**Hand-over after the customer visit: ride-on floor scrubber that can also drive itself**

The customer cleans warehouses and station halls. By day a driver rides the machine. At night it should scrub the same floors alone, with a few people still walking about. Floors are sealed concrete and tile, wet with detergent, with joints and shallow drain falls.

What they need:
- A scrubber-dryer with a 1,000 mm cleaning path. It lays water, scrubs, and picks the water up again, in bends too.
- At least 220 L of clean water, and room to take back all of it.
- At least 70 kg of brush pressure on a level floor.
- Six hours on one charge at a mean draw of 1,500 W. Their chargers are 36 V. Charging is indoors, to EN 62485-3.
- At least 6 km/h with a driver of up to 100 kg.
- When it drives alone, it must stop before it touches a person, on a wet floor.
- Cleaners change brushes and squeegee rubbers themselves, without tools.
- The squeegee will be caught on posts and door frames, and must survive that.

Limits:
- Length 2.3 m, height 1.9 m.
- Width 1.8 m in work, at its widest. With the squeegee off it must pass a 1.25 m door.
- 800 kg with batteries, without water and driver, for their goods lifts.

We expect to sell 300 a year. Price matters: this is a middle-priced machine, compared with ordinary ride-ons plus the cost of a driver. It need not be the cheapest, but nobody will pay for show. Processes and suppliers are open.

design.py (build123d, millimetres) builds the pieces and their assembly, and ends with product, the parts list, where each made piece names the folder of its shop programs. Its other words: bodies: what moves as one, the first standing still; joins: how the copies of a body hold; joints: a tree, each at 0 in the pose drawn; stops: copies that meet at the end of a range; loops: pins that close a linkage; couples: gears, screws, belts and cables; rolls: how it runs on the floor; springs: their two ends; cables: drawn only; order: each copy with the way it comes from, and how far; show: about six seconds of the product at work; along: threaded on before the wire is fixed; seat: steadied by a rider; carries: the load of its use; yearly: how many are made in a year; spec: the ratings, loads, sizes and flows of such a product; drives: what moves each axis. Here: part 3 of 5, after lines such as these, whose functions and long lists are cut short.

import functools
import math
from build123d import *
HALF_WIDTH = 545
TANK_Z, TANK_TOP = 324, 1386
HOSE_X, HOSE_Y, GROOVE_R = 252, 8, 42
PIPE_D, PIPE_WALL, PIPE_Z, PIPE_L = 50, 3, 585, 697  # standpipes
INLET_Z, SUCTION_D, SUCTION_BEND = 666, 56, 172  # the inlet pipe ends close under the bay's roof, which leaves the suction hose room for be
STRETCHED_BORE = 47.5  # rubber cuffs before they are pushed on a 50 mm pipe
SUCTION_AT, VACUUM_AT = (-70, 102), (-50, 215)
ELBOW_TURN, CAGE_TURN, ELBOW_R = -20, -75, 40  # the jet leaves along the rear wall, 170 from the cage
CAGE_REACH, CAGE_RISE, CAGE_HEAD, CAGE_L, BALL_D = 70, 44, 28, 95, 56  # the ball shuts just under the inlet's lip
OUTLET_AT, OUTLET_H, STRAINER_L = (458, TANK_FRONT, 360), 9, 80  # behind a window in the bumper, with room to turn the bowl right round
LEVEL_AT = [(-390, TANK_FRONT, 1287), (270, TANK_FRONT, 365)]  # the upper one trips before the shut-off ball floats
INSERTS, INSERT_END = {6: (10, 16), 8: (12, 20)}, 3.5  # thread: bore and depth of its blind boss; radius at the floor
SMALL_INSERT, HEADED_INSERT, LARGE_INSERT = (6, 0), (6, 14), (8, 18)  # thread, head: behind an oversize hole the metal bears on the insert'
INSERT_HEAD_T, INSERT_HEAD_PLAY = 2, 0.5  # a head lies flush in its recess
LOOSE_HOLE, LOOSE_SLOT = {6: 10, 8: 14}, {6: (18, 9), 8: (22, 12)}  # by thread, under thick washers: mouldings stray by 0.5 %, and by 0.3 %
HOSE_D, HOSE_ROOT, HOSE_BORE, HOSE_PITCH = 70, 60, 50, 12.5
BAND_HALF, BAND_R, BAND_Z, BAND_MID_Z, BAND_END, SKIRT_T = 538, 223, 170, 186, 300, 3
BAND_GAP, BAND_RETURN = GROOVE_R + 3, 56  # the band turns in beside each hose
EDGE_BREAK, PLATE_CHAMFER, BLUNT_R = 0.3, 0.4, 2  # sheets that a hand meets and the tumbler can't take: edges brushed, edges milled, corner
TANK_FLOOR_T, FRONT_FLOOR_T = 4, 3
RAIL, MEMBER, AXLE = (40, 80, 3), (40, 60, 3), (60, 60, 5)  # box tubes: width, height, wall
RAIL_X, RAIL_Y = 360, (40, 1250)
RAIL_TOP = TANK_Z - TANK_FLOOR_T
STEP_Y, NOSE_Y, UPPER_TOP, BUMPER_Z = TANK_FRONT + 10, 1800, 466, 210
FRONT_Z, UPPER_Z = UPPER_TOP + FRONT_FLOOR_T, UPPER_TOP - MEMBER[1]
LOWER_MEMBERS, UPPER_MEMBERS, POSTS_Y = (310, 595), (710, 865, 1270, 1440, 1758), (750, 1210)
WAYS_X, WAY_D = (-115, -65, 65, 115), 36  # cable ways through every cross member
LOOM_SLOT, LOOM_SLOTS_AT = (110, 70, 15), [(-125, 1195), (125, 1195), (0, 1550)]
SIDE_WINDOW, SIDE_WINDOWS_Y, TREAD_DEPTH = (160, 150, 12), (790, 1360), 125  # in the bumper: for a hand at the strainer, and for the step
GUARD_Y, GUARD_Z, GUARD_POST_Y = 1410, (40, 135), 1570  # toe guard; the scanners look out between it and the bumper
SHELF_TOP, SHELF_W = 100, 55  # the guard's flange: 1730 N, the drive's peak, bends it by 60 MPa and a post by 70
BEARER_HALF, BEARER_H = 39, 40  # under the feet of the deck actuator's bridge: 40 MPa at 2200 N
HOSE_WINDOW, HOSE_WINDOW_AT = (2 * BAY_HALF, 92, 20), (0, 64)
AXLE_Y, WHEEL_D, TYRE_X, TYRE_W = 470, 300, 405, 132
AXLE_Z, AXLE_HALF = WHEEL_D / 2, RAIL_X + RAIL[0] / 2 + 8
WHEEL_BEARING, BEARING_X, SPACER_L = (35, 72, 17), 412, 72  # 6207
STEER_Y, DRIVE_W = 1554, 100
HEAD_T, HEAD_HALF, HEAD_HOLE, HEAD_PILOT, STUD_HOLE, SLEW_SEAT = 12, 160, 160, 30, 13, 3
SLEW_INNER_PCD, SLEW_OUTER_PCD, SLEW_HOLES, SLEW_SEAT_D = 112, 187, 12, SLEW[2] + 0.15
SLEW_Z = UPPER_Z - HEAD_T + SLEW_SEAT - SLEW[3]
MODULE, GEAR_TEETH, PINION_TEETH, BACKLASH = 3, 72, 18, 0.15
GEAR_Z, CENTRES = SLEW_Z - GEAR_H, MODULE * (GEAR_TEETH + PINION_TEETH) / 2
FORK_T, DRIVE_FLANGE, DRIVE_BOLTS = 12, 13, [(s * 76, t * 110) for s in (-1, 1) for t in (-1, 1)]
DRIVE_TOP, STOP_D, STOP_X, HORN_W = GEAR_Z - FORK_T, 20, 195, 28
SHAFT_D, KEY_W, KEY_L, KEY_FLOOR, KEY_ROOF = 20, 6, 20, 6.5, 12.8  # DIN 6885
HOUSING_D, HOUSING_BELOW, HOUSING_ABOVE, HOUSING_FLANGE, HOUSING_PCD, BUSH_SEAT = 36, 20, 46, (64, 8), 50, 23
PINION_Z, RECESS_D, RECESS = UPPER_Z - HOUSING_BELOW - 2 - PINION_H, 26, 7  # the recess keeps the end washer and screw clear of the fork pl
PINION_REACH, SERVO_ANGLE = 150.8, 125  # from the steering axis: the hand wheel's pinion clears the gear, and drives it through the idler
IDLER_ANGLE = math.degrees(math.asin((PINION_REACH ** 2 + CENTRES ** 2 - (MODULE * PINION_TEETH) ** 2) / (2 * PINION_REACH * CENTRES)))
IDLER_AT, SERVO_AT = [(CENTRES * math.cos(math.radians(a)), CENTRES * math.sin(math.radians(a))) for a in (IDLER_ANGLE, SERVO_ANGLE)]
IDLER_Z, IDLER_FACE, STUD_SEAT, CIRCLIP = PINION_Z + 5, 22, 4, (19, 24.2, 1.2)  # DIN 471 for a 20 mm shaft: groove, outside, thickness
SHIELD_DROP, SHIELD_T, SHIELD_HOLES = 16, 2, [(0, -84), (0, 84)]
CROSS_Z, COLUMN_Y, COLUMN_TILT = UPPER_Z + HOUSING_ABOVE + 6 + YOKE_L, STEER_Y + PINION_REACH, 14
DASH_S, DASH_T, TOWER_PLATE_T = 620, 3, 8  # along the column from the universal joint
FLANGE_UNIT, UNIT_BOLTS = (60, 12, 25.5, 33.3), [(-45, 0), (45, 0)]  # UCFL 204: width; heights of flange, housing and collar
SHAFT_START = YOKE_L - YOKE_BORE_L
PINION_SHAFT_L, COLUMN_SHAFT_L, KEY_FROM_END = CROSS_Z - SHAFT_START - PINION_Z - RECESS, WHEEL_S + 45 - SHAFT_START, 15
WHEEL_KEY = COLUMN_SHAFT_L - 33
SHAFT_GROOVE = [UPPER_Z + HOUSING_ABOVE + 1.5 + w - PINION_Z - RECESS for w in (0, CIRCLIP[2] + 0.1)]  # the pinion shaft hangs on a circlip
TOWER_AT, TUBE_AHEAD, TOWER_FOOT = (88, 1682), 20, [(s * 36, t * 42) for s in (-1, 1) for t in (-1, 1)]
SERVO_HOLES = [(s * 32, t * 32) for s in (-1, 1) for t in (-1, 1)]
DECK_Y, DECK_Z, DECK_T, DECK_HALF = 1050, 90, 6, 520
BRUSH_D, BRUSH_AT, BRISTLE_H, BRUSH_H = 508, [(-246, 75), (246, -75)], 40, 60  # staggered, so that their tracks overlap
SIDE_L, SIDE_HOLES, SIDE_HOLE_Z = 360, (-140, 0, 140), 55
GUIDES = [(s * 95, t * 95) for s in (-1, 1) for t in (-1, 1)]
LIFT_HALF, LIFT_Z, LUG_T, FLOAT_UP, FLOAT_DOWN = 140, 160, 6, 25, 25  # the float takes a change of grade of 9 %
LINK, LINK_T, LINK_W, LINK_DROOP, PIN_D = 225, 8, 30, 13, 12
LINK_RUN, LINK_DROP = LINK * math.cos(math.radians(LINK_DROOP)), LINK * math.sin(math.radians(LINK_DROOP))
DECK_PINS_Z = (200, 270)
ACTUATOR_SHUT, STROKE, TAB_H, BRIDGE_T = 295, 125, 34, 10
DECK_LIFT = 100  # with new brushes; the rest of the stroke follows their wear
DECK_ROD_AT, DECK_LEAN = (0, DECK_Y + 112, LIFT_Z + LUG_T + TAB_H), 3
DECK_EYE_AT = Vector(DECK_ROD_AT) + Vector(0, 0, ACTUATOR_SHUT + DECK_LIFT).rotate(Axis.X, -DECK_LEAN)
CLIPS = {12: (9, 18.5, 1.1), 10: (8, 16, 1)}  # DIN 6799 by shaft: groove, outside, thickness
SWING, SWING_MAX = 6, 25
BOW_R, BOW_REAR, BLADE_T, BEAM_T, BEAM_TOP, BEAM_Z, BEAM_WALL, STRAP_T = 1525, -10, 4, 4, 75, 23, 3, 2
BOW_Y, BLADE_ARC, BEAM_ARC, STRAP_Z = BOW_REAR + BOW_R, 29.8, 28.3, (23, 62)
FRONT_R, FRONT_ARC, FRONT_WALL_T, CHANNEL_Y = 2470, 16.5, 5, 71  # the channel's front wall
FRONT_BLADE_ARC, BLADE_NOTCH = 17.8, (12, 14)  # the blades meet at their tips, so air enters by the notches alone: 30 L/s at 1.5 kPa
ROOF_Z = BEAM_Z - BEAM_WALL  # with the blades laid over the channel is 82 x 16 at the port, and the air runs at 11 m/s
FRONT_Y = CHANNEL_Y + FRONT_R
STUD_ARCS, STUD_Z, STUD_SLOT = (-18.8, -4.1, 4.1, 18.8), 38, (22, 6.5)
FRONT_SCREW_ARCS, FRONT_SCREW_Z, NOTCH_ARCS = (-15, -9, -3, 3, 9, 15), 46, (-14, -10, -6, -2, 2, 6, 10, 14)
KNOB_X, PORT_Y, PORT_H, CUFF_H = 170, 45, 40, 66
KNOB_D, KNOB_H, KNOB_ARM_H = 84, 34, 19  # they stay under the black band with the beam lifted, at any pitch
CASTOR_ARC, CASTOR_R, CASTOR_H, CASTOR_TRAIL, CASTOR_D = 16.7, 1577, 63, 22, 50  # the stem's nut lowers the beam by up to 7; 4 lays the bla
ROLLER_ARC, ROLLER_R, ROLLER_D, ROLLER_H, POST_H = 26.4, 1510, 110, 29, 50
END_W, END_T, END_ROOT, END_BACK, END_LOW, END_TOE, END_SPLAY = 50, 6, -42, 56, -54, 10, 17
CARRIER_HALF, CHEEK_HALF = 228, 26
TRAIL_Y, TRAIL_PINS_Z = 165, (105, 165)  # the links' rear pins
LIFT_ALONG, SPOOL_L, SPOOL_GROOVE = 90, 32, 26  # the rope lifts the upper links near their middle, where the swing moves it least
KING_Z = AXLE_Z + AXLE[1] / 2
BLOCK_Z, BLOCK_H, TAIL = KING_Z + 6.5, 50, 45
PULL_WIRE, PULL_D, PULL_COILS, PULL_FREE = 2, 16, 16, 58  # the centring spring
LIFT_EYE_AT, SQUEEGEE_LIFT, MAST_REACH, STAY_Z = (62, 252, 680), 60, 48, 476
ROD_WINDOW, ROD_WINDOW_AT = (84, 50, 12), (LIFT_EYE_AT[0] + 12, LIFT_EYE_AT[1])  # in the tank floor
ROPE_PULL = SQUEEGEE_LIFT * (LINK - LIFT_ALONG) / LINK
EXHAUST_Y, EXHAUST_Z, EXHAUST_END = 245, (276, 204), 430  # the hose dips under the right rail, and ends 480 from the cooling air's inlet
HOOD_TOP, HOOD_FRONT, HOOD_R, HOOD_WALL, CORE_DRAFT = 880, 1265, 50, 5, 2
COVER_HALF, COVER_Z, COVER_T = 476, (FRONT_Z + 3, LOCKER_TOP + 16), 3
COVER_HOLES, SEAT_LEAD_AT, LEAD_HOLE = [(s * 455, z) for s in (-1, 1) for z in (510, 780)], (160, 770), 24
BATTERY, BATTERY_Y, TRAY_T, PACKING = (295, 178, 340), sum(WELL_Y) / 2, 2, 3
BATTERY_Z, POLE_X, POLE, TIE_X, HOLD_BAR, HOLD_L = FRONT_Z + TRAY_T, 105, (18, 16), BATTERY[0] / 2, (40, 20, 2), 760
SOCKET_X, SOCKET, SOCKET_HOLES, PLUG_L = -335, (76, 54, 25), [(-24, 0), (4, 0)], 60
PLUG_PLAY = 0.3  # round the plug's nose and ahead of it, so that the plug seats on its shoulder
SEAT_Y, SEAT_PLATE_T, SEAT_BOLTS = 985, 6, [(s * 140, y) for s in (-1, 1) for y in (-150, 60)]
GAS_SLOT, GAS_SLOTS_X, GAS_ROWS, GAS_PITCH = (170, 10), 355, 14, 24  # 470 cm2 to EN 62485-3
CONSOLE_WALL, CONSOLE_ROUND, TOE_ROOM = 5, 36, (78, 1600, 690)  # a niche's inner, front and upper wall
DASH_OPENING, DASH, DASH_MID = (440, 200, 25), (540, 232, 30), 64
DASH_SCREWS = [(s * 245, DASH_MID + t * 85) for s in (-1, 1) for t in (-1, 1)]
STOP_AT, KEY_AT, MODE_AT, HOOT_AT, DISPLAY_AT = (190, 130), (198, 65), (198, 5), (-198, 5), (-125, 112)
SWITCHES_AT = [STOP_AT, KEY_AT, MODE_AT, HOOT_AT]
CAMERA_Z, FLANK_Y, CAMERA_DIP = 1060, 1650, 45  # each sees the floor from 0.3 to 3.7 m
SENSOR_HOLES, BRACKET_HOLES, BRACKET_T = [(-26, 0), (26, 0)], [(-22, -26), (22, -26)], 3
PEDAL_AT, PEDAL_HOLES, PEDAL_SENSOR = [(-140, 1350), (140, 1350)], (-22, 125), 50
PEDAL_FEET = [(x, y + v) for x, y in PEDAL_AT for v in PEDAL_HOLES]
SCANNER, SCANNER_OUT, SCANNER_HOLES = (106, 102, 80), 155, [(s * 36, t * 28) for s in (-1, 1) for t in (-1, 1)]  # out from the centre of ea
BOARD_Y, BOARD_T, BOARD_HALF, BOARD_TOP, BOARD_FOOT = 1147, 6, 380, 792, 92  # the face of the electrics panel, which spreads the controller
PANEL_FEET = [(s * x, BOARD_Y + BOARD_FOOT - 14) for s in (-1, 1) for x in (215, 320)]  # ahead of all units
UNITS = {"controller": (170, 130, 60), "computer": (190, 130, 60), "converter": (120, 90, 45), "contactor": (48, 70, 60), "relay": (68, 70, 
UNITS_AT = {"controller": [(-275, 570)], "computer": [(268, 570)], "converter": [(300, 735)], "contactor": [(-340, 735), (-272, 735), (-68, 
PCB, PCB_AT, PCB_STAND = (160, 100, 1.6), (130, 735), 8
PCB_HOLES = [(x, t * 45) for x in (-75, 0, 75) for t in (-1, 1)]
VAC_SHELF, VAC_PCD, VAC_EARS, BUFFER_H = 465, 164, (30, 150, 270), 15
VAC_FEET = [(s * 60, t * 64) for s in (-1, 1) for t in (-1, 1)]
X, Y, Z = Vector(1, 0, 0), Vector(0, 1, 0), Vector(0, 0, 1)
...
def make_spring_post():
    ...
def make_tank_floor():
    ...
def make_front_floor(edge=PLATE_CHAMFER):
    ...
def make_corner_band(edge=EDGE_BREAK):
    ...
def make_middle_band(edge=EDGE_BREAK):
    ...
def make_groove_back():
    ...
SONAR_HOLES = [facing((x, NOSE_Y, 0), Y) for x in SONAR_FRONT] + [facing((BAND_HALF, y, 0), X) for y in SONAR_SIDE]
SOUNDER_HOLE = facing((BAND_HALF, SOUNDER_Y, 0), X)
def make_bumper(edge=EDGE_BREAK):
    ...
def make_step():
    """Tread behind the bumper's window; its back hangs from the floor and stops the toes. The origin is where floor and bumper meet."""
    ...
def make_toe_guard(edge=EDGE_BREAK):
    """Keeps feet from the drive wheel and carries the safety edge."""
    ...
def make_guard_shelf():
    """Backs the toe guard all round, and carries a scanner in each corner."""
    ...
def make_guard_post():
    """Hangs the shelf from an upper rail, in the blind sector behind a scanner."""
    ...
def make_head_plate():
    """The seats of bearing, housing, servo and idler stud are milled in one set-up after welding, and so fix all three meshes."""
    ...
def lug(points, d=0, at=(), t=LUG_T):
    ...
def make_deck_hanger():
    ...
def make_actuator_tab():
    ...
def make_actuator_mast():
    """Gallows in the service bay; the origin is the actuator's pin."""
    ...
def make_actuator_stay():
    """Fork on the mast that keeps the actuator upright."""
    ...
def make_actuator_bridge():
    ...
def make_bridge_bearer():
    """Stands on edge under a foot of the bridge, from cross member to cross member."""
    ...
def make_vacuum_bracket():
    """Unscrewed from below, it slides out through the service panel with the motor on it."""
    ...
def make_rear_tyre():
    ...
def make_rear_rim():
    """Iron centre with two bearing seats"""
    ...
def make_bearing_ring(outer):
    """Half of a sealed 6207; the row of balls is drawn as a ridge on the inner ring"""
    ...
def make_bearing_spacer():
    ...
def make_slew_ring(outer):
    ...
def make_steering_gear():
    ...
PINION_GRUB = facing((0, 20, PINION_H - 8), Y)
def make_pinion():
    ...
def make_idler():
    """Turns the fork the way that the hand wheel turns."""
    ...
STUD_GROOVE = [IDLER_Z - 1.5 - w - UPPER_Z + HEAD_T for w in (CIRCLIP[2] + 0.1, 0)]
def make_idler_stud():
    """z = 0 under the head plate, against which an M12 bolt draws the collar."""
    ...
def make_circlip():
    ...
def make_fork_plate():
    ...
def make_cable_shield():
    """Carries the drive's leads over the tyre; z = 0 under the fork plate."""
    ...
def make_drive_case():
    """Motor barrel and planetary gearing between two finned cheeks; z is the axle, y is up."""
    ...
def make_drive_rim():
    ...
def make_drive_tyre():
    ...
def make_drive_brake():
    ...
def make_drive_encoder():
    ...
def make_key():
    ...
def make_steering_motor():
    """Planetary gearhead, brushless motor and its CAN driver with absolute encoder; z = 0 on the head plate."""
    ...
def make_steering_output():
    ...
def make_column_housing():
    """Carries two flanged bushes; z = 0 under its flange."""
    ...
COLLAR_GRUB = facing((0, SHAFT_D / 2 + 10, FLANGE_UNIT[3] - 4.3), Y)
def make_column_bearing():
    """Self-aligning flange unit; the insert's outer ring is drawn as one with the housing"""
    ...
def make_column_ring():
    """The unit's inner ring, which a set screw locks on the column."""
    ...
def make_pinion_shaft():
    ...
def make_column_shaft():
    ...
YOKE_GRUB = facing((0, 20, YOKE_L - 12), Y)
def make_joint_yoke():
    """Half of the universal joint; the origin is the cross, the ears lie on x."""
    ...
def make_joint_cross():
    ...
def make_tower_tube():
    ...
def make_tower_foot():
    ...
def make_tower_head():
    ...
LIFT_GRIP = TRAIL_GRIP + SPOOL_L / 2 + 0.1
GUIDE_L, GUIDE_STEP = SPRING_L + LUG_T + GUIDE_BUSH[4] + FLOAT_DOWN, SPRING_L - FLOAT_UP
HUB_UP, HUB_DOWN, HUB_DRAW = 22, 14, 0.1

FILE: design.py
def make_carrier(edge=EDGE_BREAK):
    """Its open slots let the beam pull free when it snags."""
    half = [(44, PORT_Y + 42, 24), (44, PORT_Y - 24), (CARRIER_HALF, PORT_Y - 24), (CARRIER_HALF, PORT_Y + 40, 20), (40, TRAIL_Y + 26, 20)]
    with BuildPart() as carrier:
        with BuildSketch():
            add(outline(half + [(-p[0], *p[1:]) for p in half[::-1]], 8))
            with Locations(*[(s * KNOB_X, PORT_Y - 20) for s in SIDES]):
                SlotCenterToCenter(40, 12, rotation=90, mode=CUT)
        extrude(amount=LUG_T)
    return deburred(carrier.part, LUG_T, edge)


def bow(radius, t, arc, z0, z1):
    """Upright strip bowed to the rear about the origin; radius is its front face's."""
    with BuildPart() as strip:
        with BuildSketch(Plane(Rot(0, 0, -90 - arc) * REARWARD)):
            with Locations((radius, z0)):
                Rectangle(t, z1 - z0, align=Align.MIN)
        revolve(axis=Axis.Z, revolution_arc=2 * arc)
    return strip.part


def slotted_bow(radius, t, arc, z0, z1, edge=0):
    with BuildPart() as strip:
        add(deburred(bow(radius, t, arc, z0, z1), t, edge))
        with BuildSketch(*[on_bow(a, radius, STUD_Z) * REARWARD for a in STUD_ARCS]):
            SlotOverall(*STUD_SLOT)
        extrude(amount=2 * t, both=True, mode=CUT)
        if edge:  # the slots' open side
            with BuildSketch(*[on_bow(a, radius + t - edge, STUD_Z) * REARWARD for a in STUD_ARCS]):
                SlotOverall(*STUD_SLOT)
            extrude(amount=t, taper=-45, mode=CUT)
    return strip.part


def screwed_bow(radius, t, z0, z1, d, arc=FRONT_ARC, edge=0):
    with BuildPart() as strip:
        add(deburred(bow(radius, t, arc, z0, z1), t, edge))
        drill([on_bow(a, radius, FRONT_SCREW_Z) * FORWARD for a in FRONT_SCREW_ARCS], d, t + 1)
    return strip.part


REAR_WALL_R, FRONT_WALL_R = BOW_R - BLADE_T, FRONT_R - FRONT_WALL_T  # the faces that the blades lie on


def beam_plate(front_r, t):
    """Crescent from the rear blade to that radius, with the hole for the suction stub."""
    rear = [(Pos(0, BOW_Y) * on_bow(a, REAR_WALL_R, 0)).position for a in (-BEAM_ARC, 0, BEAM_ARC)]
    front = [(Pos(0, FRONT_Y) * on_bow(a, front_r, 0)).position for a in (-FRONT_ARC, 0, FRONT_ARC)]
    with BuildPart() as plate:
        with BuildSketch():
            with BuildLine():
                ThreePointArc(*rear)
                Line(rear[2], front[2])
                ThreePointArc(*front[::-1])
                Line(front[0], rear[0])
            make_face()
            holes(HOSE_BORE + 0.3, [(0, PORT_Y)])
        extrude(amount=t)
    return plate.part


def make_beam_top(edge=EDGE_BREAK):
    return deburred(beam_plate(FRONT_WALL_R - BLADE_T, BEAM_T), BEAM_T, edge)


def make_channel_roof():
    """Closes the beam from below, and keeps the air down at the water"""
    return beam_plate(FRONT_WALL_R, BEAM_WALL)


def make_beam_rear_wall():
    return bow(REAR_WALL_R - BEAM_WALL, BEAM_WALL, BEAM_ARC, BEAM_Z, BEAM_TOP - BEAM_T)


def make_beam_front_wall():
    return screwed_bow(FRONT_WALL_R, FRONT_WALL_T, BEAM_Z, BEAM_TOP - BEAM_T, 5)  # tapped


def make_rear_blade():
    return slotted_bow(REAR_WALL_R, BLADE_T, BLADE_ARC, 0, BEAM_TOP - 1)


def make_rear_strap(edge=EDGE_BREAK):
    return slotted_bow(BOW_R, STRAP_T, BEAM_ARC, *STRAP_Z, edge)


def make_front_blade():
    """Notched to let water and air into the channel"""
    with BuildPart() as blade:
        add(screwed_bow(FRONT_WALL_R - BLADE_T, BLADE_T, 0, BEAM_TOP - BEAM_T - 1, 5.5, FRONT_BLADE_ARC))
        with Locations(*[on_bow(a, FRONT_WALL_R, 0) for a in NOTCH_ARCS]):
            Box(BLADE_NOTCH[0], 20, 2 * BLADE_NOTCH[1], mode=CUT)
    return blade.part


def make_front_strap(edge=EDGE_BREAK):
    return screwed_bow(FRONT_WALL_R - BLADE_T - STRAP_T, STRAP_T, FRONT_SCREW_Z - 16, FRONT_SCREW_Z + 16, 5.5, edge=edge)


def make_suction_stub():
    return sleeve(HOSE_BORE - 4, HOSE_BORE, BEAM_TOP + PORT_H - ROOF_Z)


def make_suction_cuff():
    r = STRETCHED_BORE / 2
    return turned([(r, 0), (31, 0), (31, 22), (30, 23), (31, 24), (31, 44), (30, 45), (31, 46), (31, CUFF_H, 2), (r, CUFF_H)])


def make_castor_tab():
    reach = CASTOR_R - BOW_R + 44
    return lug([(-22, -22, 20), (22, -22, 20), (22, reach, 4), (-22, reach, 4)], 10.5, [(0, 0)], BEAM_T)


def make_end_bracket():
    """Carries the roller, and the screw that clamps the strap's end; the origin is under the roller."""
    half = [(END_W / 2, END_ROOT), (END_W / 2 + (18 - END_ROOT) * math.tan(math.radians(END_SPLAY)), 18, 16)]
    with BuildPart() as bracket:
        with BuildSketch(Plane.YZ):
            add(bent([(END_ROOT, END_T), (-END_BACK, END_T), (-END_BACK, END_LOW)], END_T, 6))
        extrude(amount=END_W / 2, both=True)
        add(lug(half + [(-p[0], *p[1:]) for p in half[::-1]], t=END_T))
        drill([facing((0, -END_BACK, STUD_Z - BEAM_TOP), -Y)], 6, END_T)  # tapped
    return bracket.part


def make_end_cheek():
    """Closes the bracket's outer side."""
    return lug([(-7, END_LOW), (38, END_LOW + 8, 6), (38, 0), (-7, 0, 6)], t=BEAM_WALL)


def make_roller_post():
    return turned([(0, 0), (12, 0), (12, 5), (8, 5), (8, POST_H - 1), (7, POST_H), *tapped_end(POST_H, -1)])


def make_roller():
    r, tread, top = ROLLER_D / 2, 6 + ROLLER_H, POST_H - 5.5
    with BuildPart() as roller:
        add(turned([(8.1, 0), (30, 0), (r - 12, 6), (r, 6, 3), (r, tread, 3), (r - 12, tread), (r - 13, tread + 2), (22, tread + 4), (16, top), (8.1, top)]))
        rod(6, tread - 4, top, ring_of(62, 4, 30), CUT)
    return roller.part


def make_castor_stem():
    """z = 0 at the top of the swivel head."""
    return turned([(0, -8.4), (8.5, -8.4), (8.5, -6.3), (6, -6.3), (6, -4), (20, -4), (20, 0, 2), (5, 0), (5, 74), (4, 75), (0, 75)])


CASTOR_AXLE = facing((0, -CASTOR_TRAIL, CASTOR_D / 2 - CASTOR_H), X)


def make_castor_fork():
    y, z = -CASTOR_TRAIL, CASTOR_D / 2 - CASTOR_H
    with BuildPart() as fork:
        with BuildSketch(Plane.YZ):
            add(outline([(12, -4.1), (-14, -4.1), (y - 9, z - 8, 6), (y + 6, z - 8, 6)]))
        extrude(amount=18, both=True)
        slab(-16, 16, -60, 30, -70, -6.2, CUT)
        rod(44, -6.2, -4.1)
        rod(12.2, -7, -4, mode=CUT)
        with Locations(CASTOR_AXLE):
            rod(6, -18, 18)
            add([hexagon(10, 18, 23), hexagon(10, -22, -18)])
    return fork.part


def make_castor_wheel():
    r = CASTOR_D / 2
    half = [(3.1, 15.8), (7, 15.8), (7, 9), (16, 9), (17, 13), (r, 13, 7)]
    return turned(half + [(p[0], -p[1], *p[2:]) for p in half[::-1]])


def star(d, arm, z0, z1, web):
    """Four-armed grip."""
    with BuildPart() as grip:
        with BuildSketch(Plane.XY.offset(z0)):
            SlotOverall(d, arm)
            SlotOverall(d, arm, rotation=90)
            fillet(vertices().sort_by_distance((0, 0, 0))[:4], web)
        extrude(amount=z1 - z0)
        fillet(grip.edges().filter_by(Plane.XY), 1.5)
    return grip.part


def make_squeegee_knob():
    with BuildPart() as knob:
        add(turned([(0, 0), (14, 0), (18, 6), (18, KNOB_H - 1, 2), (0, KNOB_H - 1)]))
        add(star(KNOB_D, 16, KNOB_H - KNOB_ARM_H, KNOB_H, 12))
        rod(10, 0, 26, mode=CUT)
    return knob.part


def make_castor_knob():
    with BuildPart() as knob:
        rod(20, 0, 30)
        add(star(54, 10, 20, 29, 8))
        rod(10, 0, 30, mode=CUT)
    return knob.part


CLAMP_L = 40


def make_clamp_knob():
    with BuildPart() as knob:
        rod(6, -CLAMP_L, 0)
        rod(14, 0, 10)
        add(star(50, 8, 8, 18, 12))
    return knob.part


BLADE_KNOB_L = 16


def make_blade_knob():
    """Low, so that it stays within the tanks' width beside the deck; drawn without its knurl"""
    return turned([*shank(5, BLADE_KNOB_L), (6, 0), (6, 4), (16, 4), (16, 16), (0, 16)])


SWUNG = Pos(0, AXLE_Y) * Rot(0, 0, SWING) * Pos(0, -AXLE_Y)
SPRING_FROM = (SWUNG * Pos(0, AXLE_Y + TAIL, BLOCK_Z + BLOCK_H + SPRING_NECK)).position
SPRING_TO = Vector(0, LOWER_MEMBERS[1], SPRING_FROM.Z)
SPRING_WAY = (SPRING_TO - SPRING_FROM).normalized()
HOOKS = (SPRING_FROM + SPRING_WAY * 6, SPRING_TO - SPRING_WAY * 6)


def make_centring_spring():
    """Extension spring, hooked in the necks of the two posts"""
    return sleeve(PULL_D - 2 * PULL_WIRE, PULL_D, (HOOKS[1] - HOOKS[0]).length)


# ======== Batteries, seat, controls and sensors

POLES = [(s * POLE_X, 0) for s in SIDES]


def make_battery():
    w, d, h = BATTERY
    with BuildPart() as battery:
        with BuildSketch():
            RectangleRounded(w, d, 12)
        extrude(amount=h)
        chamfer(battery.faces().sort_by(Axis.Z)[0].edges(), 3)
        rod(POLE[0], h, h + POLE[1], POLES)
        rod(8, h + 2, h + POLE[1], POLES, CUT)
        rod(30, h, h + 10, [(x, 0) for x in (-52, 0, 52)])  # cell vents
    return battery.part

def make_main_fuse():
    """Sealed fuse that is screwed on the plus pole."""
    with BuildPart() as fuse:
        add(pillow(-13, 13, -13, 13, 0, 30, 3))
        rod(8, -10, 0)
    return fuse.part


def make_battery_tray():
    x, y, r = 1.5 * BATTERY[0] + TRAY_T + PACKING, BATTERY[1] + TRAY_T + PACKING, 2
    with BuildPart() as tray:
        for plane, half, width in ((Plane.XZ, x, y), (Plane.YZ, y, x)):
            with BuildSketch(plane):
                add(bent([(-half, 50), (-half, 0), (half, 0), (half, 50)], TRAY_T, r))
            extrude(amount=width - 8, both=True)
        rod(9, 0, TRAY_T, [(s * TIE_X, 0) for s in SIDES], CUT)
    return tray.part


def make_battery_packing():
    """Sponge strip on the tray's walls that takes up the blocks' tolerance; they squeeze it by a quarter."""
    with BuildPart() as packing:
        with BuildSketch(Plane.XY.offset(6)):
            RectangleRounded(3 * BATTERY[0] + 2 * PACKING, 2 * BATTERY[1] + 2 * PACKING, 12)
            offset(amount=-4, mode=CUT)
        extrude(amount=40)
    return packing.part


def make_hold_down_bar():
    with BuildPart() as bar:
        add(box_tube(HOLD_BAR, HOLD_L))
        drill([facing((0, HOLD_BAR[1] / 2, HOLD_L / 2 + x), Y) for x in (-TIE_X, TIE_X, *[SOCKET_X + p[0] for p in SOCKET_HOLES])], 9, HOLD_BAR[1])
    return bar.part


def make_seat_plate():
    x, y0, y1 = HALF_WIDTH - 30, STEP_Y + 8, HOOD_FRONT - 5
    with BuildPart() as plate:
        with BuildSketch():
            add(outline([(-x, y0, 10), (x, y0, 10), (x, y1), (-x, y1)], HOOD_R - 6))
            holes(9, shifted(SEAT_BOLTS, (0, SEAT_Y)))
            holes(6, [tuple(p.position)[:2] for p in leaf_fixings(SEAT_FLAPS, 1)])  # tapped
            with Locations((0, BATTERY_Y)):
                with GridLocations(2 * GAS_SLOTS_X, GAS_PITCH, 2, GAS_ROWS):
                    SlotOverall(*GAS_SLOT, mode=CUT)
        extrude(amount=SEAT_PLATE_T)
    return plate.part


def plug_nose(play=0):
    length, w, h = SOCKET
    return pillow(length / 2 - 20 - play, length / 2 + 5, 4 - w / 2 - play, w / 2 - 4 + play, 4 - play, h - 4 + play, 1)


def make_battery_socket():
    length, w, h = SOCKET
    with BuildPart() as socket:
        add(pillow(-length / 2, length / 2, -w / 2, w / 2, 0, h, 2))
        add(plug_nose(PLUG_PLAY), mode=CUT)
        rod(6.6, 0, h, SOCKET_HOLES, CUT)
    return socket.part


def make_battery_plug():
    """Pulled by hand, it cuts the pack off; it is the only plug that the charger takes, so the machine is dead while it charges."""
    length, w, h = SOCKET
    with BuildPart() as body:
        add(pillow(length / 2, length / 2 + PLUG_L, -w / 2, w / 2, 0, h, 2))
        add(pillow(length / 2 + 30, length / 2 + 46, -w, w, 5, h - 2, 5))  # grip
        add(plug_nose())
    return body.part


SEAT_BACK, PAN_Z = Pos(0, -185, 80) * Rot(9, 0, 0), 16


def make_seat_pan():
    with BuildPart() as pan:
        for s in SIDES:
            slab(s * SEAT_BOLTS[-1][0] - 16, s * SEAT_BOLTS[-1][0] + 16, -180, 180, 0, PAN_Z)
        slab(-190, 190, -226, 190, PAN_Z, PAN_Z + 4)
        with Locations(SEAT_BACK):
            slab(-150, 150, -49, -45, -56, 280)
        rod(8, 0, PAN_Z + 2, SEAT_BOLTS, CUT)
    return pan.part


def make_seat_cushion():
    with BuildPart() as cushion:
        add(pillow(-240, 240, -205, 240, PAN_Z + 4, 102, 36))
        with Locations(Pos(0, 40, 982) * REARWARD):
            Cylinder(900, 500, mode=CUT)
        with BuildPart(mode=Mode.PRIVATE) as back:
            add(pillow(-232, 232, -45, 55, -50, 360, 44))
            rod(1400, -70, 370, [(0, 732)], CUT)
        add(SEAT_BACK * back.part)
    return cushion.part


def make_floor_mat():
    half = [(500, HOOD_FRONT + 12), (500, TOE_ROOM[1] - 10), (190, TOE_ROOM[1] - 10), (190, PEDAL_AT[0][1] - 40)]
    return lug([(s * x, y, 20) for s in SIDES for x, y in half[::s]], t=BLADE_T)


def make_dash_plate():
    with BuildPart() as dash:
        with BuildSketch():
            with Locations((0, DASH_MID)):
                RectangleRounded(*DASH)
            holes(SHAFT_D + 16, [(0, 0)])
            holes(LOOSE_HOLE[6], DASH_SCREWS)
            holes(22.3, SWITCHES_AT)  # IEC 60947-5-1 panel holes
            window((150, 90, 3), DISPLAY_AT)
            holes(5.5, shifted(DISPLAY_HOLES, DISPLAY_AT))
        extrude(amount=DASH_T)
    return dash.part


DISPLAY_HOLES = [(-84, 0), (84, 0)]


def make_display():
    with BuildPart() as display:
        add(pillow(-92, 92, -54, 54, 0, 6, 2))
        slab(-73, 73, -43, 43, -30, 0)
        slab(-70, 70, -42, 42, 5, 6, CUT)
        rod(5.5, 0, 6, DISPLAY_HOLES, CUT)
    return display.part


def panel_switch():
    """22 mm body with its collar and contact block; z = 0 on the dash."""
    with BuildPart() as body:
        add(turned([(0, -14), (11, -14), (11, 0), (14.75, 0), (14.75, 11, 2), (0, 11)]))
        slab(-7, 7, -7, 7, -47, -14)
    return body.part


def make_stop_button():
    with BuildPart() as button:
        add(panel_switch())
        add(turned([(0, 11), (10, 11), (10, 20), (20, 24), (20, 39, 7), (0, 39)]))
    return button.part


def make_horn_button():
    with BuildPart() as button:
        add(panel_switch())
        add(turned([(0, 11), (11, 11), (11, 16, 2), (0, 16)]))
    return button.part


def make_rotary_switch():
    with BuildPart() as switch:
        add(panel_switch())
        add(pillow(-3, 3, -12, 12, 8, 34, 2))
    return switch.part


PEDAL_PIVOT, PEDAL_TRAVEL = (0, 0, 20), 20


def make_pedal_base():
    with BuildPart() as base:
        slab(-36, 36, PEDAL_HOLES[0] - 10, PEDAL_HOLES[1] + 10, 0, 4)
        slab(-20, 20, PEDAL_SENSOR - 20, PEDAL_SENSOR + 20, 4, 16)  # Hall sensor and return spring
        for s in SIDES:
            slab(s * 33 - 3, s * 33 + 3, -10, 10, 4, 30)
        with Locations(facing(PEDAL_PIVOT, X)):
            Cylinder(4, 60)
        rod(6.6, 0, 4, [(0, y) for y in PEDAL_HOLES], CUT)
    return base.part


def make_pedal_treadle():
    with BuildPart() as treadle:
        with Locations(Pos(*PEDAL_PIVOT) * Rot(28, 0, 0)):
            slab(-29.9, 29.9, 0, 155, -4, 4)
            with Locations(*[(0, y, 5) for y in range(40, 150, 20)]):
                Box(54, 8, 3)
        with Locations(facing(PEDAL_PIVOT, X)):
            Cylinder(9, 59.8)
            Cylinder(4.05, 60, mode=CUT)
    return treadle.part


CAMERA_SEAT = Rot(CAMERA_DIP, 0, 0) * Pos(0, 28, BRACKET_T)


def make_safety_scanner():
    """Looks along y through its coned window; the plugs are at the back."""
    w, length, h = SCANNER
    with BuildPart() as scanner:
        with BuildSketch():
            add(outline([(-w / 2, -length / 2, 6), (w / 2, -length / 2, 6), (w / 2, length / 2, 28), (-w / 2, length / 2, 28)]))
        extrude(amount=38)
        add(turned([(0, 38), (36, 38), (43, h - 10), (44, h - 10), (44, h, 3), (0, h)]))
        slab(-30, 30, -length / 2 - 14, -length / 2, 4, 34)
        rod(5, 0, 12, SCANNER_HOLES, CUT)
    return scanner.part


def make_camera_bracket():
    """Tips a camera towards the floor; z points out of the console's wall, y up."""
    tip = Vector(46, 0).rotate(Axis.Z, CAMERA_DIP)
    with BuildPart() as bracket:
        with BuildSketch(Plane.YZ):
            add(bent([(-38, 0), (0, 0), (tip.X, tip.Y)], BRACKET_T, 4))
        extrude(amount=36, both=True)
        rod(6.6, 0, BRACKET_T, BRACKET_HOLES, CUT)
        drill([CAMERA_SEAT * Pos(*p) for p in SENSOR_HOLES], 5.5, BRACKET_T)
        drill([CAMERA_SEAT], 16, BRACKET_T)
    return bracket.part


def make_camera():
    with BuildPart() as camera:
        with BuildSketch():
            SlotOverall(124, 32)
        extrude(amount=28)
        rod(14, 26, 28, [(-44, 0), (0, 0), (44, 0)], CUT)
        rod(5, 0, 10, SENSOR_HOLES, CUT)
    return camera.part


def make_sonar():
    """Transducer in a threaded barrel."""
    return turned([(0, -22), (10, -22), (11, -14), (11, 0), (13.5, 0), (13, 2.5), (0, 2.5)])


def make_horn():
    """Sounder in a threaded barrel."""
    with BuildPart() as horn:
        add(turned([(0, -22), (10, -22), (11, -14), (11, 0), (22, 0), (21, 7, 2), (0, 7)]))
        rod(5, 4, 7, [(0, 0), *ring_of(22, 6)], CUT)
    return horn.part


def unit_holes(kind):
    return [(0, s * (UNITS[kind][1] / 2 + 8)) for s in SIDES] if UNITS[kind][0] < UNITS[kind][1] else [(s * (UNITS[kind][0] / 2 + 8), 0) for s in SIDES]


def make_unit(kind):
    """An enclosed electrical unit on a foot with two screw holes; the larger ones are finned."""
    w, h, d = UNITS[kind]
    x, y = unit_holes(kind)[1]
    with BuildPart() as unit:
        with BuildSketch():
            RectangleRounded(max(w, 2 * x + 14), max(h, 2 * y + 14), 4)
            holes(5.5, unit_holes(kind))
        extrude(amount=4)
        with BuildSketch():
            RectangleRounded(w, h, 4)
        extrude(amount=d)
        if h > 80:
            with Locations((0, 0, d)):
                with GridLocations(14, 1, w // 14 - 1, 1):
                    Box(8, h, 16, mode=CUT)
    return unit.part


def make_electrics_panel():
    with BuildPart() as panel:
        with BuildSketch(Plane.YZ):
            add(bent([(BOARD_Y - BOARD_T, BOARD_TOP), (BOARD_Y - BOARD_T, FRONT_Z), (BOARD_Y + BOARD_FOOT, FRONT_Z)], BOARD_T, 9))
        extrude(amount=BOARD_HALF, both=True)
        with BuildSketch(Plane.XZ):
            with Locations((0, FRONT_Z)):
                RectangleRounded(390, 90, 20)
        extrude(amount=-HOOD_FRONT, mode=CUT)
        rod(6.6, FRONT_Z, FRONT_Z + BOARD_T, PANEL_FEET, CUT)
        drill(UNIT_FIXINGS, 5, BOARD_T)  # tapped
        drill(PCB_FIXINGS, 3, BOARD_T)  # tapped
    return panel.part


def make_electrics_cover():
    """Cooling air enters by the lower slots and leaves by the upper ones."""
    with BuildPart() as cover:
        with BuildSketch():
            with Locations((0, sum(COVER_Z) / 2)):
                RectangleRounded(2 * COVER_HALF, COVER_Z[1] - COVER_Z[0], 12)
                with GridLocations(600, 220, 2, 2):
                    with GridLocations(1, 16, 1, 4):
                        SlotOverall(160, 6, mode=CUT)
            slots(LOOSE_SLOT[6], COVER_HOLES)
            holes(LEAD_HOLE, [SEAT_LEAD_AT])
        extrude(amount=COVER_T)
    return cover.part


UNIT_FIXINGS = [on_board(*at) * Pos(*p) for kind in UNITS for at in UNITS_AT[kind] for p in unit_holes(kind)]
PCB_FIXINGS = [on_board(*PCB_AT) * Pos(*p) for p in PCB_HOLES]


def make_main_board():
    with BuildPart() as board:
        with BuildSketch():
            Rectangle(*PCB[:2])
            holes(3.2, PCB_HOLES)
        extrude(amount=PCB[2])
    return board.part


# ======== Standard parts

ACROSS = {5: 8, 6: 10, 8: 13, 10: 16, 12: 18}


def shank(d, length):
    return [(0, -length), (d / 2 - 0.5, -length), (d / 2, 0.5 - length), (d / 2, 0)]


@functools.cache
def make_hex_bolt(d, length):
    with BuildPart() as bolt:
        add(turned([*shank(d, length), (0, 0)]))
        add(hexagon(ACROSS[d], 0, {8: 5.3, 10: 6.4, 12: 7.5}[d]))
    return bolt.part


@functools.cache
def make_cap_screw(d, length):
    head = {3: 5.5, 5: 8.5, 6: 10, 8: 13}[d] / 2
    with BuildPart() as screw:
        add(turned([*shank(d, length), (head, 0), (head, d), (0, d)]))
        add(hexagon({3: 2.5, 5: 4, 6: 5, 8: 6}[d], d / 2, d), mode=CUT)
    return screw.part


@functools.cache
def make_button_screw(d, length):
    head, height, key = {5: (4.75, 2.75, 3), 6: (5.25, 3.3, 4), 8: (7, 4.4, 5)}[d]
    with BuildPart() as screw:
        add(turned([*shank(d, length), (head, 0), (head, height, 0.7 * height), (0, height)]))
        add(hexagon(key, height / 3, height), mode=CUT)
    return screw.part


def make_set_screw():
    with BuildPart() as screw:
        add(turned([*shank(6, 10), (0, 0)]))
        add(hexagon(3, -3, 0), mode=CUT)
    return screw.part


def make_tapping_screw():
    with BuildPart() as screw:
        add(turned([(0, -9.5), (0.4, -9.5), (2.1, -6.1), (2.1, 0), (4, 0), (4, 3.5, 1.5), (0, 3.5)]))
        with Locations(Pos(0, 0, 3.5), Pos(0, 0, 3.5) * Rot(0, 0, 90)):
            Box(4.4, 1, 4, mode=CUT)
    return screw.part


@functools.cache
def make_nut(d, height, collar=0, across=None):
    with BuildPart() as nut:
        add(hexagon(across or ACROSS[d], 0, height))
        if collar:
            rod(ACROSS[d] - 1, height, height + collar)
        rod(d, 0, height + collar, mode=CUT)
    return nut.part


def make_stud(d, length):
    return turned([(0, 0), (d / 2, 0), (d / 2, length - 0.5), (d / 2 - 0.5, length), (0, length)])


def make_tie_rod():
    return turned([*shank(8, 390), (0, 0)])


def make_insert(d, head):
    """Brass heat-set insert, 2 short of its boss's floor; the knurl, 0.5 over the bore, is drawn at its mean diameter"""
    r, length = INSERTS[d][0] / 2 + 0.1, INSERTS[d][1] - 2
    top = [(r, -INSERT_HEAD_T), (head / 2, -INSERT_HEAD_T), (head / 2, 0)] if head else [(r, 0)]
    return turned([(d / 2, -length), (r - 0.7, -length), (r, 2 - length), *top, (d / 2, 0)])


def make_bush(bore, d, length, flange, t):
    r = d / 2 + 0.04  # tight in its reamed seat
    return turned([(bore / 2 + 0.03, t - length), (r - 0.4, t - length), (r, t - length + 0.8), (r, 0), (flange / 2, 0), (flange / 2, t), (bore / 2 + 0.03, t)])


def make_clip(shaft):
    groove, d, t = CLIPS[shaft]
    with BuildPart() as clip:
        add(sleeve(groove, d, t))
        slab(0, d, -0.43 * groove, 0.43 * groove, 0, t, CUT)
    return clip.part


def make_standoff():
    with BuildPart() as post:
        add(hexagon(5.5, 0, PCB_STAND))
        rod(3, -6, 0)
        rod(3, PCB_STAND - 6, PCB_STAND, mode=CUT)
    return post.part


# ======== Where the pieces stand

def placed(piece, places):
    return [place * piece for place in places]


def raised(places, by):
    return [place * Pos(0, 0, by) for place in places]


def spots(place, points, z=0, turn=Location()):
    return [place * Pos(*p, z) * turn for p in points]


def pair(half, y, z, frame=Location()):
    """Left and right, each with its z pointing outward."""
    return [frame * Plane((s * half, y, z), Y, X * s).location for s in SIDES]


def cheeks(half, y, z, frame=Location(), t=LUG_T):
    """Two upright plates whose outer faces lie at +-half."""
    return [frame * Pos(s * (half - t / 2) - t / 2, y, z) * SIDEWAYS for s in SIDES]


def links(half, y, heights, frame=Location()):
    return [frame * Plane((s * (half + 1.15), y, z), (0, LINK_RUN, LINK_DROP), X * s).location for z in heights for s in SIDES]


def link_pins(y, heights, frame=Location()):
    """Front lower, front upper, rear lower, rear upper."""
    return [frame * Pos(0, y + k * LINK_RUN, z + k * LINK_DROP) * SIDEWAYS for k in (1, 0) for z in heights]


def clips(pins, grip):
    """Open towards the top."""
    return [pin * Plane((0, 0, s * (grip + 0.05)), Y, Z * s).location for pin in pins for s in SIDES]


def at(place, x=0, y=0, z=0):
    return list((place * Pos(x, y, z)).position)


def way(place, x=0, y=0, z=1):
    return list((place * Pos(x, y, z)).position - place.position)


def meshing(angle, teeth, turn=0):
    """How far a pinion is turned that stands at that angle from a wheel, itself turned so far."""
    return (angle + 180 + (teeth * (angle - turn) - 180) / PINION_TEETH) % (360 / PINION_TEETH)


MEMBERS = [Pos(0, y, top - MEMBER[1] / 2) for top, row in ((RAIL_TOP, LOWER_MEMBERS), (UPPER_TOP, UPPER_MEMBERS)) for y in row]
LINED_WAYS = [(member, k) for member, ways in {1: (1, 3), 2: (1, 3), 4: (1, 2, 3), 5: range(4), 6: range(4)}.items() for k in ways]
STEER, DECK = Pos(0, STEER_Y), Pos(0, DECK_Y)
DRIVE = Pos(0, STEER_Y, AXLE_Z) * SIDEWAYS
SERVO, HOUSING = STEER * Pos(*SERVO_AT, UPPER_Z), Pos(0, COLUMN_Y, UPPER_Z)
SERVO_OUTPUT = SERVO * Rot(0, 0, 80 + meshing(SERVO_ANGLE, GEAR_TEETH))  # its set screw looks to the left
PINIONS = [Pos(0, COLUMN_Y, PINION_Z), SERVO_OUTPUT * Pos(0, 0, PINION_Z - UPPER_Z)]
PINION_SHAFT, SERVO_END = PINIONS[0] * Pos(0, 0, RECESS), PINION_Z + RECESS + HUB_DRAW - UPPER_Z
IDLER, IDLER_STUD = STEER * Pos(*IDLER_AT, IDLER_Z) * Rot(0, 0, meshing(IDLER_ANGLE, GEAR_TEETH)), STEER * Pos(*IDLER_AT, UPPER_Z - HEAD_T)
YOKES = [Pos(0, COLUMN_Y, CROSS_Z) * FLIP, COLUMN * Rot(0, 0, 90)]
COLUMN_SHAFT = YOKES[1] * Pos(0, 0, SHAFT_START)
DASH_FACE = DASH_PLACE * Pos(0, 0, DASH_T)
COVER_SEATS = raised(COVER_FIXINGS, COVER_T) + raised(DASH_FIXINGS, DASH_T)
CAMERAS = [wall * CAMERA_SEAT for wall in CAMERA_WALLS]
BRUSHES = spots(DECK, BRUSH_AT)
BRUSH_MOTORS = raised(BRUSHES, DECK_Z + DECK_T)
SIDE_BLADES = [DECK * Rot(0, 0, a) * Pos(DECK_HALF, BRUSH_AT[1][1], SIDE_HOLE_Z) * SIDEWAYS for a in (180, 0)]
SIDE_FIXINGS = [blade * Pos(v, 0) for blade in SIDE_BLADES for v in SIDE_HOLES]
HANGING = Plane((0, 0, 0), Y, -Z).location
ACTUATORS = [Pos(DECK_EYE_AT) * Rot(-DECK_LEAN, 0, 0) * Rot(0, 0, 180) * HANGING, Pos(*LIFT_EYE_AT) * Rot(0, 0, 180) * HANGING]
RODS = [ACTUATORS[0] * Pos(0, 0, ACTUATOR_SHUT + DECK_LIFT), ACTUATORS[1] * Pos(0, 0, ACTUATOR_SHUT + ROPE_PULL)]
EYE_PINS = [Pos(p.position) * SIDEWAYS for p in (ACTUATORS[0], RODS[0], ACTUATORS[1], RODS[1])]
LINKS = links(LIFT_HALF, DECK_Y, DECK_PINS_Z) + links(CHEEK_HALF, TRAIL_Y, TRAIL_PINS_Z, SWUNG)
DECK_PINS, TRAIL_PINS = link_pins(DECK_Y, DECK_PINS_Z), link_pins(TRAIL_Y, TRAIL_PINS_Z, SWUNG)
LIFT_PIN = SWUNG * Pos(SPOOL_L / 2, TRAIL_Y + LINK_RUN * LIFT_ALONG / LINK, TRAIL_PINS_Z[1] + LINK_DROP * LIFT_ALONG / LINK) * SIDEWAYS
SPOOL = LIFT_PIN * Pos(0, 0, LIFT_GRIP - SPOOL_L)
REAR_BOW, FRONT_BOW = SWUNG * Pos(0, BOW_Y), SWUNG * Pos(0, FRONT_Y)
CASTORS = [REAR_BOW * on_bow(s * CASTOR_ARC, CASTOR_R, 0) for s in SIDES]
CASTOR_HEADS = [Pos(p.position + Z * CASTOR_H) for p in CASTORS]
ENDS = [REAR_BOW * on_bow(s * ROLLER_ARC, ROLLER_R, BEAM_TOP) * Rot(0, 0, -s * (ROLLER_ARC + END_TOE)) for s in SIDES]
END_CHEEKS = [end * Pos(s * (END_W - BEAM_WALL) / 2, END_ROOT) * Rot(0, 0, -s * END_SPLAY) * Pos(-BEAM_WALL / 2, 0) * SIDEWAYS for s, end in zip(SIDES, ENDS)]
CLAMP_SLANT = math.radians(ROLLER_ARC + END_TOE)
CLAMP_TIP = ROLLER_R * math.cos(CLAMP_SLANT) - math.sqrt((BOW_R + STRAP_T) ** 2 - (ROLLER_R * math.sin(CLAMP_SLANT) - 3) ** 2)  # where the screw meets the strap
CLAMP_KNOBS = [end * Pos(0, CLAMP_TIP - CLAMP_L, STUD_Z - BEAM_TOP) * REARWARD * Rot(0, 0, a) for a, end in zip((35, -10), ENDS)]
BLADE_STUDS = [REAR_BOW * on_bow(a, REAR_WALL_R, STUD_Z) * REARWARD for a in STUD_ARCS]
STRAP_SCREWS = [FRONT_BOW * on_bow(a, FRONT_WALL_R - BLADE_T - STRAP_T, FRONT_SCREW_Z) * FORWARD for a in FRONT_SCREW_ARCS]
KNOBS = spots(SWUNG, [(s * KNOB_X, PORT_Y) for s in SIDES], BEAM_TOP)
BUMPERS = [Pos(0, 0, (UPPER_TOP + BUMPER_Z) / 2) * Rot(0, a, 0) for a in (180, 0)]
SONARS = [bumper * hole for bumper in BUMPERS for hole in SONAR_HOLES]
HORNS = [bumper * SOUNDER_HOLE for bumper in BUMPERS]
CUFFS = [SWUNG * Pos(0, PORT_Y, BEAM_TOP + 6), Pos(*SUCTION_AT, INLET_Z + 34) * FLIP]
HOSES = [Pos(s * HOSE_X, HOSE_Y) for s in SIDES]
HINGE_SCREWS = leaf_fixings(LID_HINGES, -1) + leaf_fixings(LID_HINGES, 1) + leaf_fixings(SEAT_HINGES, -1)
OUTLET, LEVELS = Pos(*OUTLET_AT) * FORWARD, [Pos(*p) * FORWARD * Pos(0, 0, OUTLET_H) for p in LEVEL_AT]
VALVE = OUTLET * Pos(0, 0, OUTLET_H + STRAINER_L)
CAGE = Pos(*VACUUM_AT, PIPE_Z + PIPE_L + CAGE_RISE) * Rot(0, 0, CAGE_TURN)
EXHAUST_CLAMPS = [EXHAUST_ELBOW * Pos(0, 0, -18), Pos(EXHAUST_TOP - Z * 6) * FLIP, Pos(EXHAUST_FOOT + Z * 18) * FLIP]
BUFFERS = spots(Pos(*VACUUM_AT), [ring_of(VAC_PCD, 1, a)[0] for a in VAC_EARS], VAC_SHELF)
BATTERIES = [Pos(k * BATTERY[0], BATTERY_Y + s * BATTERY[1] / 2, BATTERY_Z) for s in SIDES for k in (-1, 0, 1)]
TIES = [Pos(s * TIE_X, BATTERY_Y) for s in SIDES]
BATTERY_TOP = BATTERY_Z + BATTERY[2]
CONNECTOR, MAIN_FUSE = Pos(SOCKET_X, BATTERY_Y, BATTERY_TOP + HOLD_BAR[1] + 5), BATTERIES[5] * Pos(POLE_X, 0, BATTERY[2] + POLE[1])
PEDALS = spots(Location(), PEDAL_AT, FRONT_Z)
BOARD = on_board(*PCB_AT) * Pos(0, 0, PCB_STAND)
BEARING_OUT = BEARING_X + WHEEL_BEARING[2] + SPACER_L
SHELL_INSERTS = {"Recovery tank-1": TANK_INSERTS[-1], "Solution tank-1": TANK_INSERTS[1], "Lid-1": LID_INSERTS, "Battery surround-1": HOOD_INSERTS, "Console-1": CONSOLE_INSERTS}
INSERT_PLACES = {kind: [(host, place) for host, inserts in SHELL_INSERTS.items() for place in inserts.get(kind, [])] for kind in (SMALL_INSERT, HEADED_INSERT, LARGE_INSERT)}

SHAFT_END = BRUSH_H - HUB_DOWN + HUB_DRAW - DECK_Z - DECK_T
END_FIXINGS = ([Pos(0, AXLE_Y, BLOCK_Z + BLOCK_H + 2)] + spots(DECK, BRUSH_AT, BRUSH_H - HUB_DOWN, FLIP)
               + spots(DECK, GUIDES, DECK_Z + DECK_T + GUIDE_L) + raised(ENDS, END_T + POST_H) + [p * FLIP for p in raised(PINIONS, RECESS)])  # king pin, hubs, guide posts, roller posts, pinions

if __name__ == "__main__":
    assembly = Compound(children=[
        # Frame
        Pos(0, 0, RAIL_TOP) * make_tank_floor(),  # Tank floor-1
        Pos(0, 0, UPPER_TOP) * make_front_floor(),  # Front floor-1
        *placed(make_lower_rail(), [Pos(s * RAIL_X, RAIL_Y[0], RAIL_TOP - RAIL[1] / 2) * FORWARD for s in SIDES]),  # Lower rail
        *placed(make_upper_rail(), [Pos(s * RAIL_X, UPPER_MEMBERS[0] - MEMBER[0] / 2, UPPER_TOP - MEMBER[1] / 2) * FORWARD for s in SIDES]),  # Upper rail
        *placed(make_cross_member(), [middle * Pos(-MEMBER_L / 2, 0) * SIDEWAYS for middle in MEMBERS]),  # Cross member
        *placed(make_grommet(WAY_D, MEMBER[0]), [MEMBERS[member - 1] * Pos(WAYS_X[k], 0) * REARWARD for member, k in LINED_WAYS]),  # Grommet
        *placed(make_edge_trim(LOOM_SLOT, FRONT_FLOOR_T), spots(Location(), LOOM_SLOTS_AT, UPPER_TOP)),  # Loom grommet
        Pos(*HOSE_WINDOW_AT, RAIL_TOP) * make_edge_trim(HOSE_WINDOW, TANK_FLOOR_T),  # Hose grommet-1
        Pos(*ROD_WINDOW_AT, RAIL_TOP) * make_edge_trim(ROD_WINDOW, TANK_FLOOR_T),  # Actuator grommet-1
        *placed(make_steering_stop(), spots(STEER, [(s * STOP_X, (HORN_W + STOP_D) / 2) for s in SIDES], DRIVE_TOP)),  # Steering stop
        *placed(make_step_post(), [Pos(s * RAIL_X, y, RAIL_TOP) for s in SIDES for y in POSTS_Y]),  # Step post
        *placed(make_axle_post(), [Pos(s * RAIL_X, AXLE_Y, KING_Z) for s in SIDES]),  # Axle post
        Pos(-AXLE_HALF, AXLE_Y, AXLE_Z) * SIDEWAYS * make_axle_beam(),  # Axle beam-1
        *placed(make_stub_axle(), pair(AXLE_HALF, AXLE_Y, AXLE_Z)),  # Stub axle
        Pos(0, AXLE_Y, KING_Z) * make_king_pin(),  # King pin-1
        *placed(make_spring_post(), [Pos(SPRING_TO + Z * SPRING_NECK) * FLIP, Pos(SPRING_FROM - Z * SPRING_NECK)]),  # Spring post
        *placed(make_corner_band(), [Pos(0, 0, (RAIL_TOP + BAND_Z) / 2) * Rot(0, a, 0) for a in (180, 0)]),  # Corner band
        Pos(0, 0, (RAIL_TOP + BAND_MID_Z) / 2) * make_middle_band(),  # Middle band-1
        *placed(make_groove_back(), [Pos(s * HOSE_X, BAND_RETURN + SKIRT_T, RAIL_TOP) * REARWARD for s in SIDES]),  # Groove back
        *placed(make_bumper(), BUMPERS),  # Bumper
        *placed(make_step(), [Pos(s * (BAND_HALF - SKIRT_T), SIDE_WINDOWS_Y[1], UPPER_TOP) * Rot(0, 0, 90 - s * 90) for s in SIDES]),  # Step
        Location() * make_toe_guard(),  # Toe guard-1
        Pos(0, 0, SHELF_TOP - LUG_T) * make_guard_shelf(),  # Guard shelf-1
        *placed(make_guard_post(), [Pos(s * RAIL_X, GUARD_POST_Y, SHELF_TOP) for s in SIDES]),  # Guard post

        *placed(make_bridge_bearer(), cheeks(BEARER_HALF, UPPER_MEMBERS[1] + MEMBER[0] / 2, UPPER_TOP)),  # Bridge bearer
        Pos(RAIL_X - LUG_T / 2, EXHAUST_Y, EXHAUST_Z[1]) * SIDEWAYS * make_exhaust_hanger(),  # Exhaust hanger-1
        STEER * Pos(0, 0, UPPER_Z - HEAD_T) * make_head_plate(),  # Head plate-1
        *placed(make_deck_hanger(), cheeks(LIFT_HALF, DECK_Y + LINK_RUN, UPPER_Z)),  # Deck hanger
        Pos(0, DECK_EYE_AT.Y + BRIDGE_T / 2, FRONT_Z) * REARWARD * make_actuator_bridge(),  # Actuator bridge-1
        *placed(make_actuator_tab(), [Pos(eye) * turn * Pos(-LUG_T / 2, 0, -TAB_H) * SIDEWAYS for eye, turn in ((DECK_EYE_AT, FLIP), (DECK_ROD_AT, Location()))]),  # Actuator tab
        Pos(*LIFT_EYE_AT) * Rot(0, 0, 180) * Pos(-LUG_T / 2, 0) * SIDEWAYS * make_actuator_mast(),  # Actuator mast-1
        Pos(*LIFT_EYE_AT[:2], STAY_Z) * FLIP * make_actuator_stay(),  # Actuator stay-1
        Pos(*VACUUM_AT, TANK_Z) * make_vacuum_bracket(),  # Vacuum bracket-1
        *placed(make_nut(6, 5, across=11), spots(Location(), PANEL_FEET + PEDAL_FEET, UPPER_TOP, FLIP) + [p * FLIP for p in raised(BUFFERS, -3)] + spots(Pos(*VACUUM_AT), VAC_FEET, TANK_Z + 3) + spots(CONNECTOR, SOCKET_HOLES, -5)),  # Weld nut
        *placed(make_cap_screw(6, 12), spots(Pos(*VACUUM_AT), VAC_FEET, RAIL_TOP, FLIP)),  # Bracket screw
        Pos(0, BATTERY_Y, FRONT_Z) * make_battery_tray(),  # Battery tray-1
        # Rear wheels
        *placed(make_rear_tyre(), pair(TYRE_X, AXLE_Y, AXLE_Z)),  # Rear tyre
        *placed(make_rear_rim(), pair(TYRE_X, AXLE_Y, AXLE_Z)),  # Rear rim
        *placed(make_bearing_ring(True), pair(BEARING_X, AXLE_Y, AXLE_Z) + pair(BEARING_OUT, AXLE_Y, AXLE_Z)),  # Wheel bearing outer
        *placed(make_bearing_ring(False), pair(BEARING_X, AXLE_Y, AXLE_Z) + pair(BEARING_OUT, AXLE_Y, AXLE_Z)),  # Wheel bearing inner
        *placed(make_bearing_spacer(), pair(BEARING_OUT - SPACER_L, AXLE_Y, AXLE_Z)),  # Bearing spacer
        *placed(sleeve(13.5, 44, 4), pair(BEARING_OUT + WHEEL_BEARING[2], AXLE_Y, AXLE_Z)),  # Axle washer
        *placed(make_hex_bolt(12, 25), pair(BEARING_OUT + WHEEL_BEARING[2] + 4, AXLE_Y, AXLE_Z)),  # Axle bolt
        # Steering and traction
        STEER * Pos(0, 0, SLEW_Z) * make_slew_ring(True),  # Steering bearing outer-1
        STEER * Pos(0, 0, SLEW_Z) * make_slew_ring(False),  # Steering bearing inner-1
        *placed(make_cap_screw(8, 25), spots(STEER, ring_of(SLEW_OUTER_PCD, SLEW_HOLES, 15), SLEW_Z + 8.6, FLIP)),  # Bearing screw
        STEER * Pos(0, 0, GEAR_Z) * make_steering_gear(),  # Steering gear-1
        STEER * Pos(0, 0, DRIVE_TOP) * make_fork_plate(),  # Fork plate-1
        *placed(make_cap_screw(8, 60), spots(STEER, ring_of(SLEW_INNER_PCD, SLEW_HOLES, 15), DRIVE_TOP, FLIP)),  # Gear screw
        STEER * Pos(0, 0, DRIVE_TOP) * make_cable_shield(),  # Cable shield-1
        *placed(make_cap_screw(6, 12), spots(STEER, SHIELD_HOLES, DRIVE_TOP - SHIELD_T, FLIP)),  # Shield screw
        DRIVE * make_drive_case(),  # Drive motor-1
        DRIVE * Pos(0, 0, -DRIVE_W / 2) * make_drive_rim(),  # Drive rim-1
        DRIVE * Pos(0, 0, -DRIVE_W / 2) * make_drive_tyre(),  # Drive tyre-1
        DRIVE * Pos(0, 0, DRIVE_W / 2 + 46) * make_drive_brake(),  # Drive brake-1
        DRIVE * Pos(0, 0, DRIVE_W / 2 + 90) * make_drive_encoder(),  # Drive encoder-1
        *placed(make_hex_bolt(12, 25), spots(STEER, DRIVE_BOLTS, DRIVE_TOP - DRIVE_FLANGE, FLIP)),  # Drive bolt
        SERVO * make_steering_motor(),  # Steering motor-1
        SERVO_OUTPUT * make_steering_output(),  # Steering output-1
        *placed(make_cap_screw(6, 16), spots(SERVO, SERVO_HOLES, 8)),  # Servo screw
        *placed(make_pinion(), PINIONS),  # Pinion
        IDLER * make_idler(),  # Idler-1
        IDLER_STUD * make_idler_stud(),  # Idler stud-1
        IDLER_STUD * Pos(0, 0, HEAD_T) * make_hex_bolt(12, 25),  # Idler bolt-1
        IDLER_STUD * Pos(0, 0, STUD_GROOVE[0]) * make_circlip(),  # Idler circlip-1
        HOUSING * make_column_housing(),  # Column housing-1
        *placed(make_cap_screw(6, 20), spots(HOUSING, ring_of(HOUSING_PCD, 4, 45), HOUSING_FLANGE[1])),  # Housing screw
        *placed(make_bush(SHAFT_D, BUSH_SEAT, 21.5, 30, 1.5), [p for h, low, high in ((HOUSING, -HOUSING_BELOW, HOUSING_ABOVE), (Pos(0, AXLE_Y, BLOCK_Z), 0, BLOCK_H)) for p in (h * Pos(0, 0, low) * FLIP, h * Pos(0, 0, high))] + [IDLER * FLIP]),  # Pivot bush
        TOWER_TOP * make_column_bearing(),  # Column bearing-1
        TOWER_TOP * make_column_ring(),  # Column ring-1
        *placed(make_hex_bolt(10, 20), spots(TOWER_TOP, UNIT_BOLTS, FLANGE_UNIT[1])),  # Column bolt
        PINION_SHAFT * make_pinion_shaft(),  # Pinion shaft-1
        PINION_SHAFT * Pos(0, 0, SHAFT_GROOVE[0]) * make_circlip(),  # Shaft circlip-1
        COLUMN_SHAFT * make_column_shaft(),  # Column shaft-1
        *placed(make_joint_yoke(), YOKES),  # Joint yoke
        COLUMN * make_joint_cross(),  # Joint cross-1
        *placed(make_key(), raised([PINION_SHAFT, SERVO_OUTPUT * Pos(0, 0, SERVO_END), COLUMN_SHAFT], KEY_FROM_END) + [PINION_SHAFT * Pos(0, 0, PINION_SHAFT_L - KEY_FROM_END), COLUMN_SHAFT * Pos(0, 0, WHEEL_KEY)] + raised(BRUSHES, BRUSH_H - HUB_DOWN + HUB_DRAW + KEY_FROM_END)),  # Key
        *placed(make_set_screw(), [p * PINION_GRUB for p in PINIONS] + [p * YOKE_GRUB for p in YOKES] + [TOWER_TOP * COLLAR_GRUB]),  # Set screw
        Pos(*TOWER_AT, UPPER_Z) * make_tower_foot(),  # Tower foot-1
        TOWER * make_tower_tube(),  # Tower tube-1
        TOWER_TOP * Pos(0, 0, -TOWER_PLATE_T) * make_tower_head(),  # Tower head-1
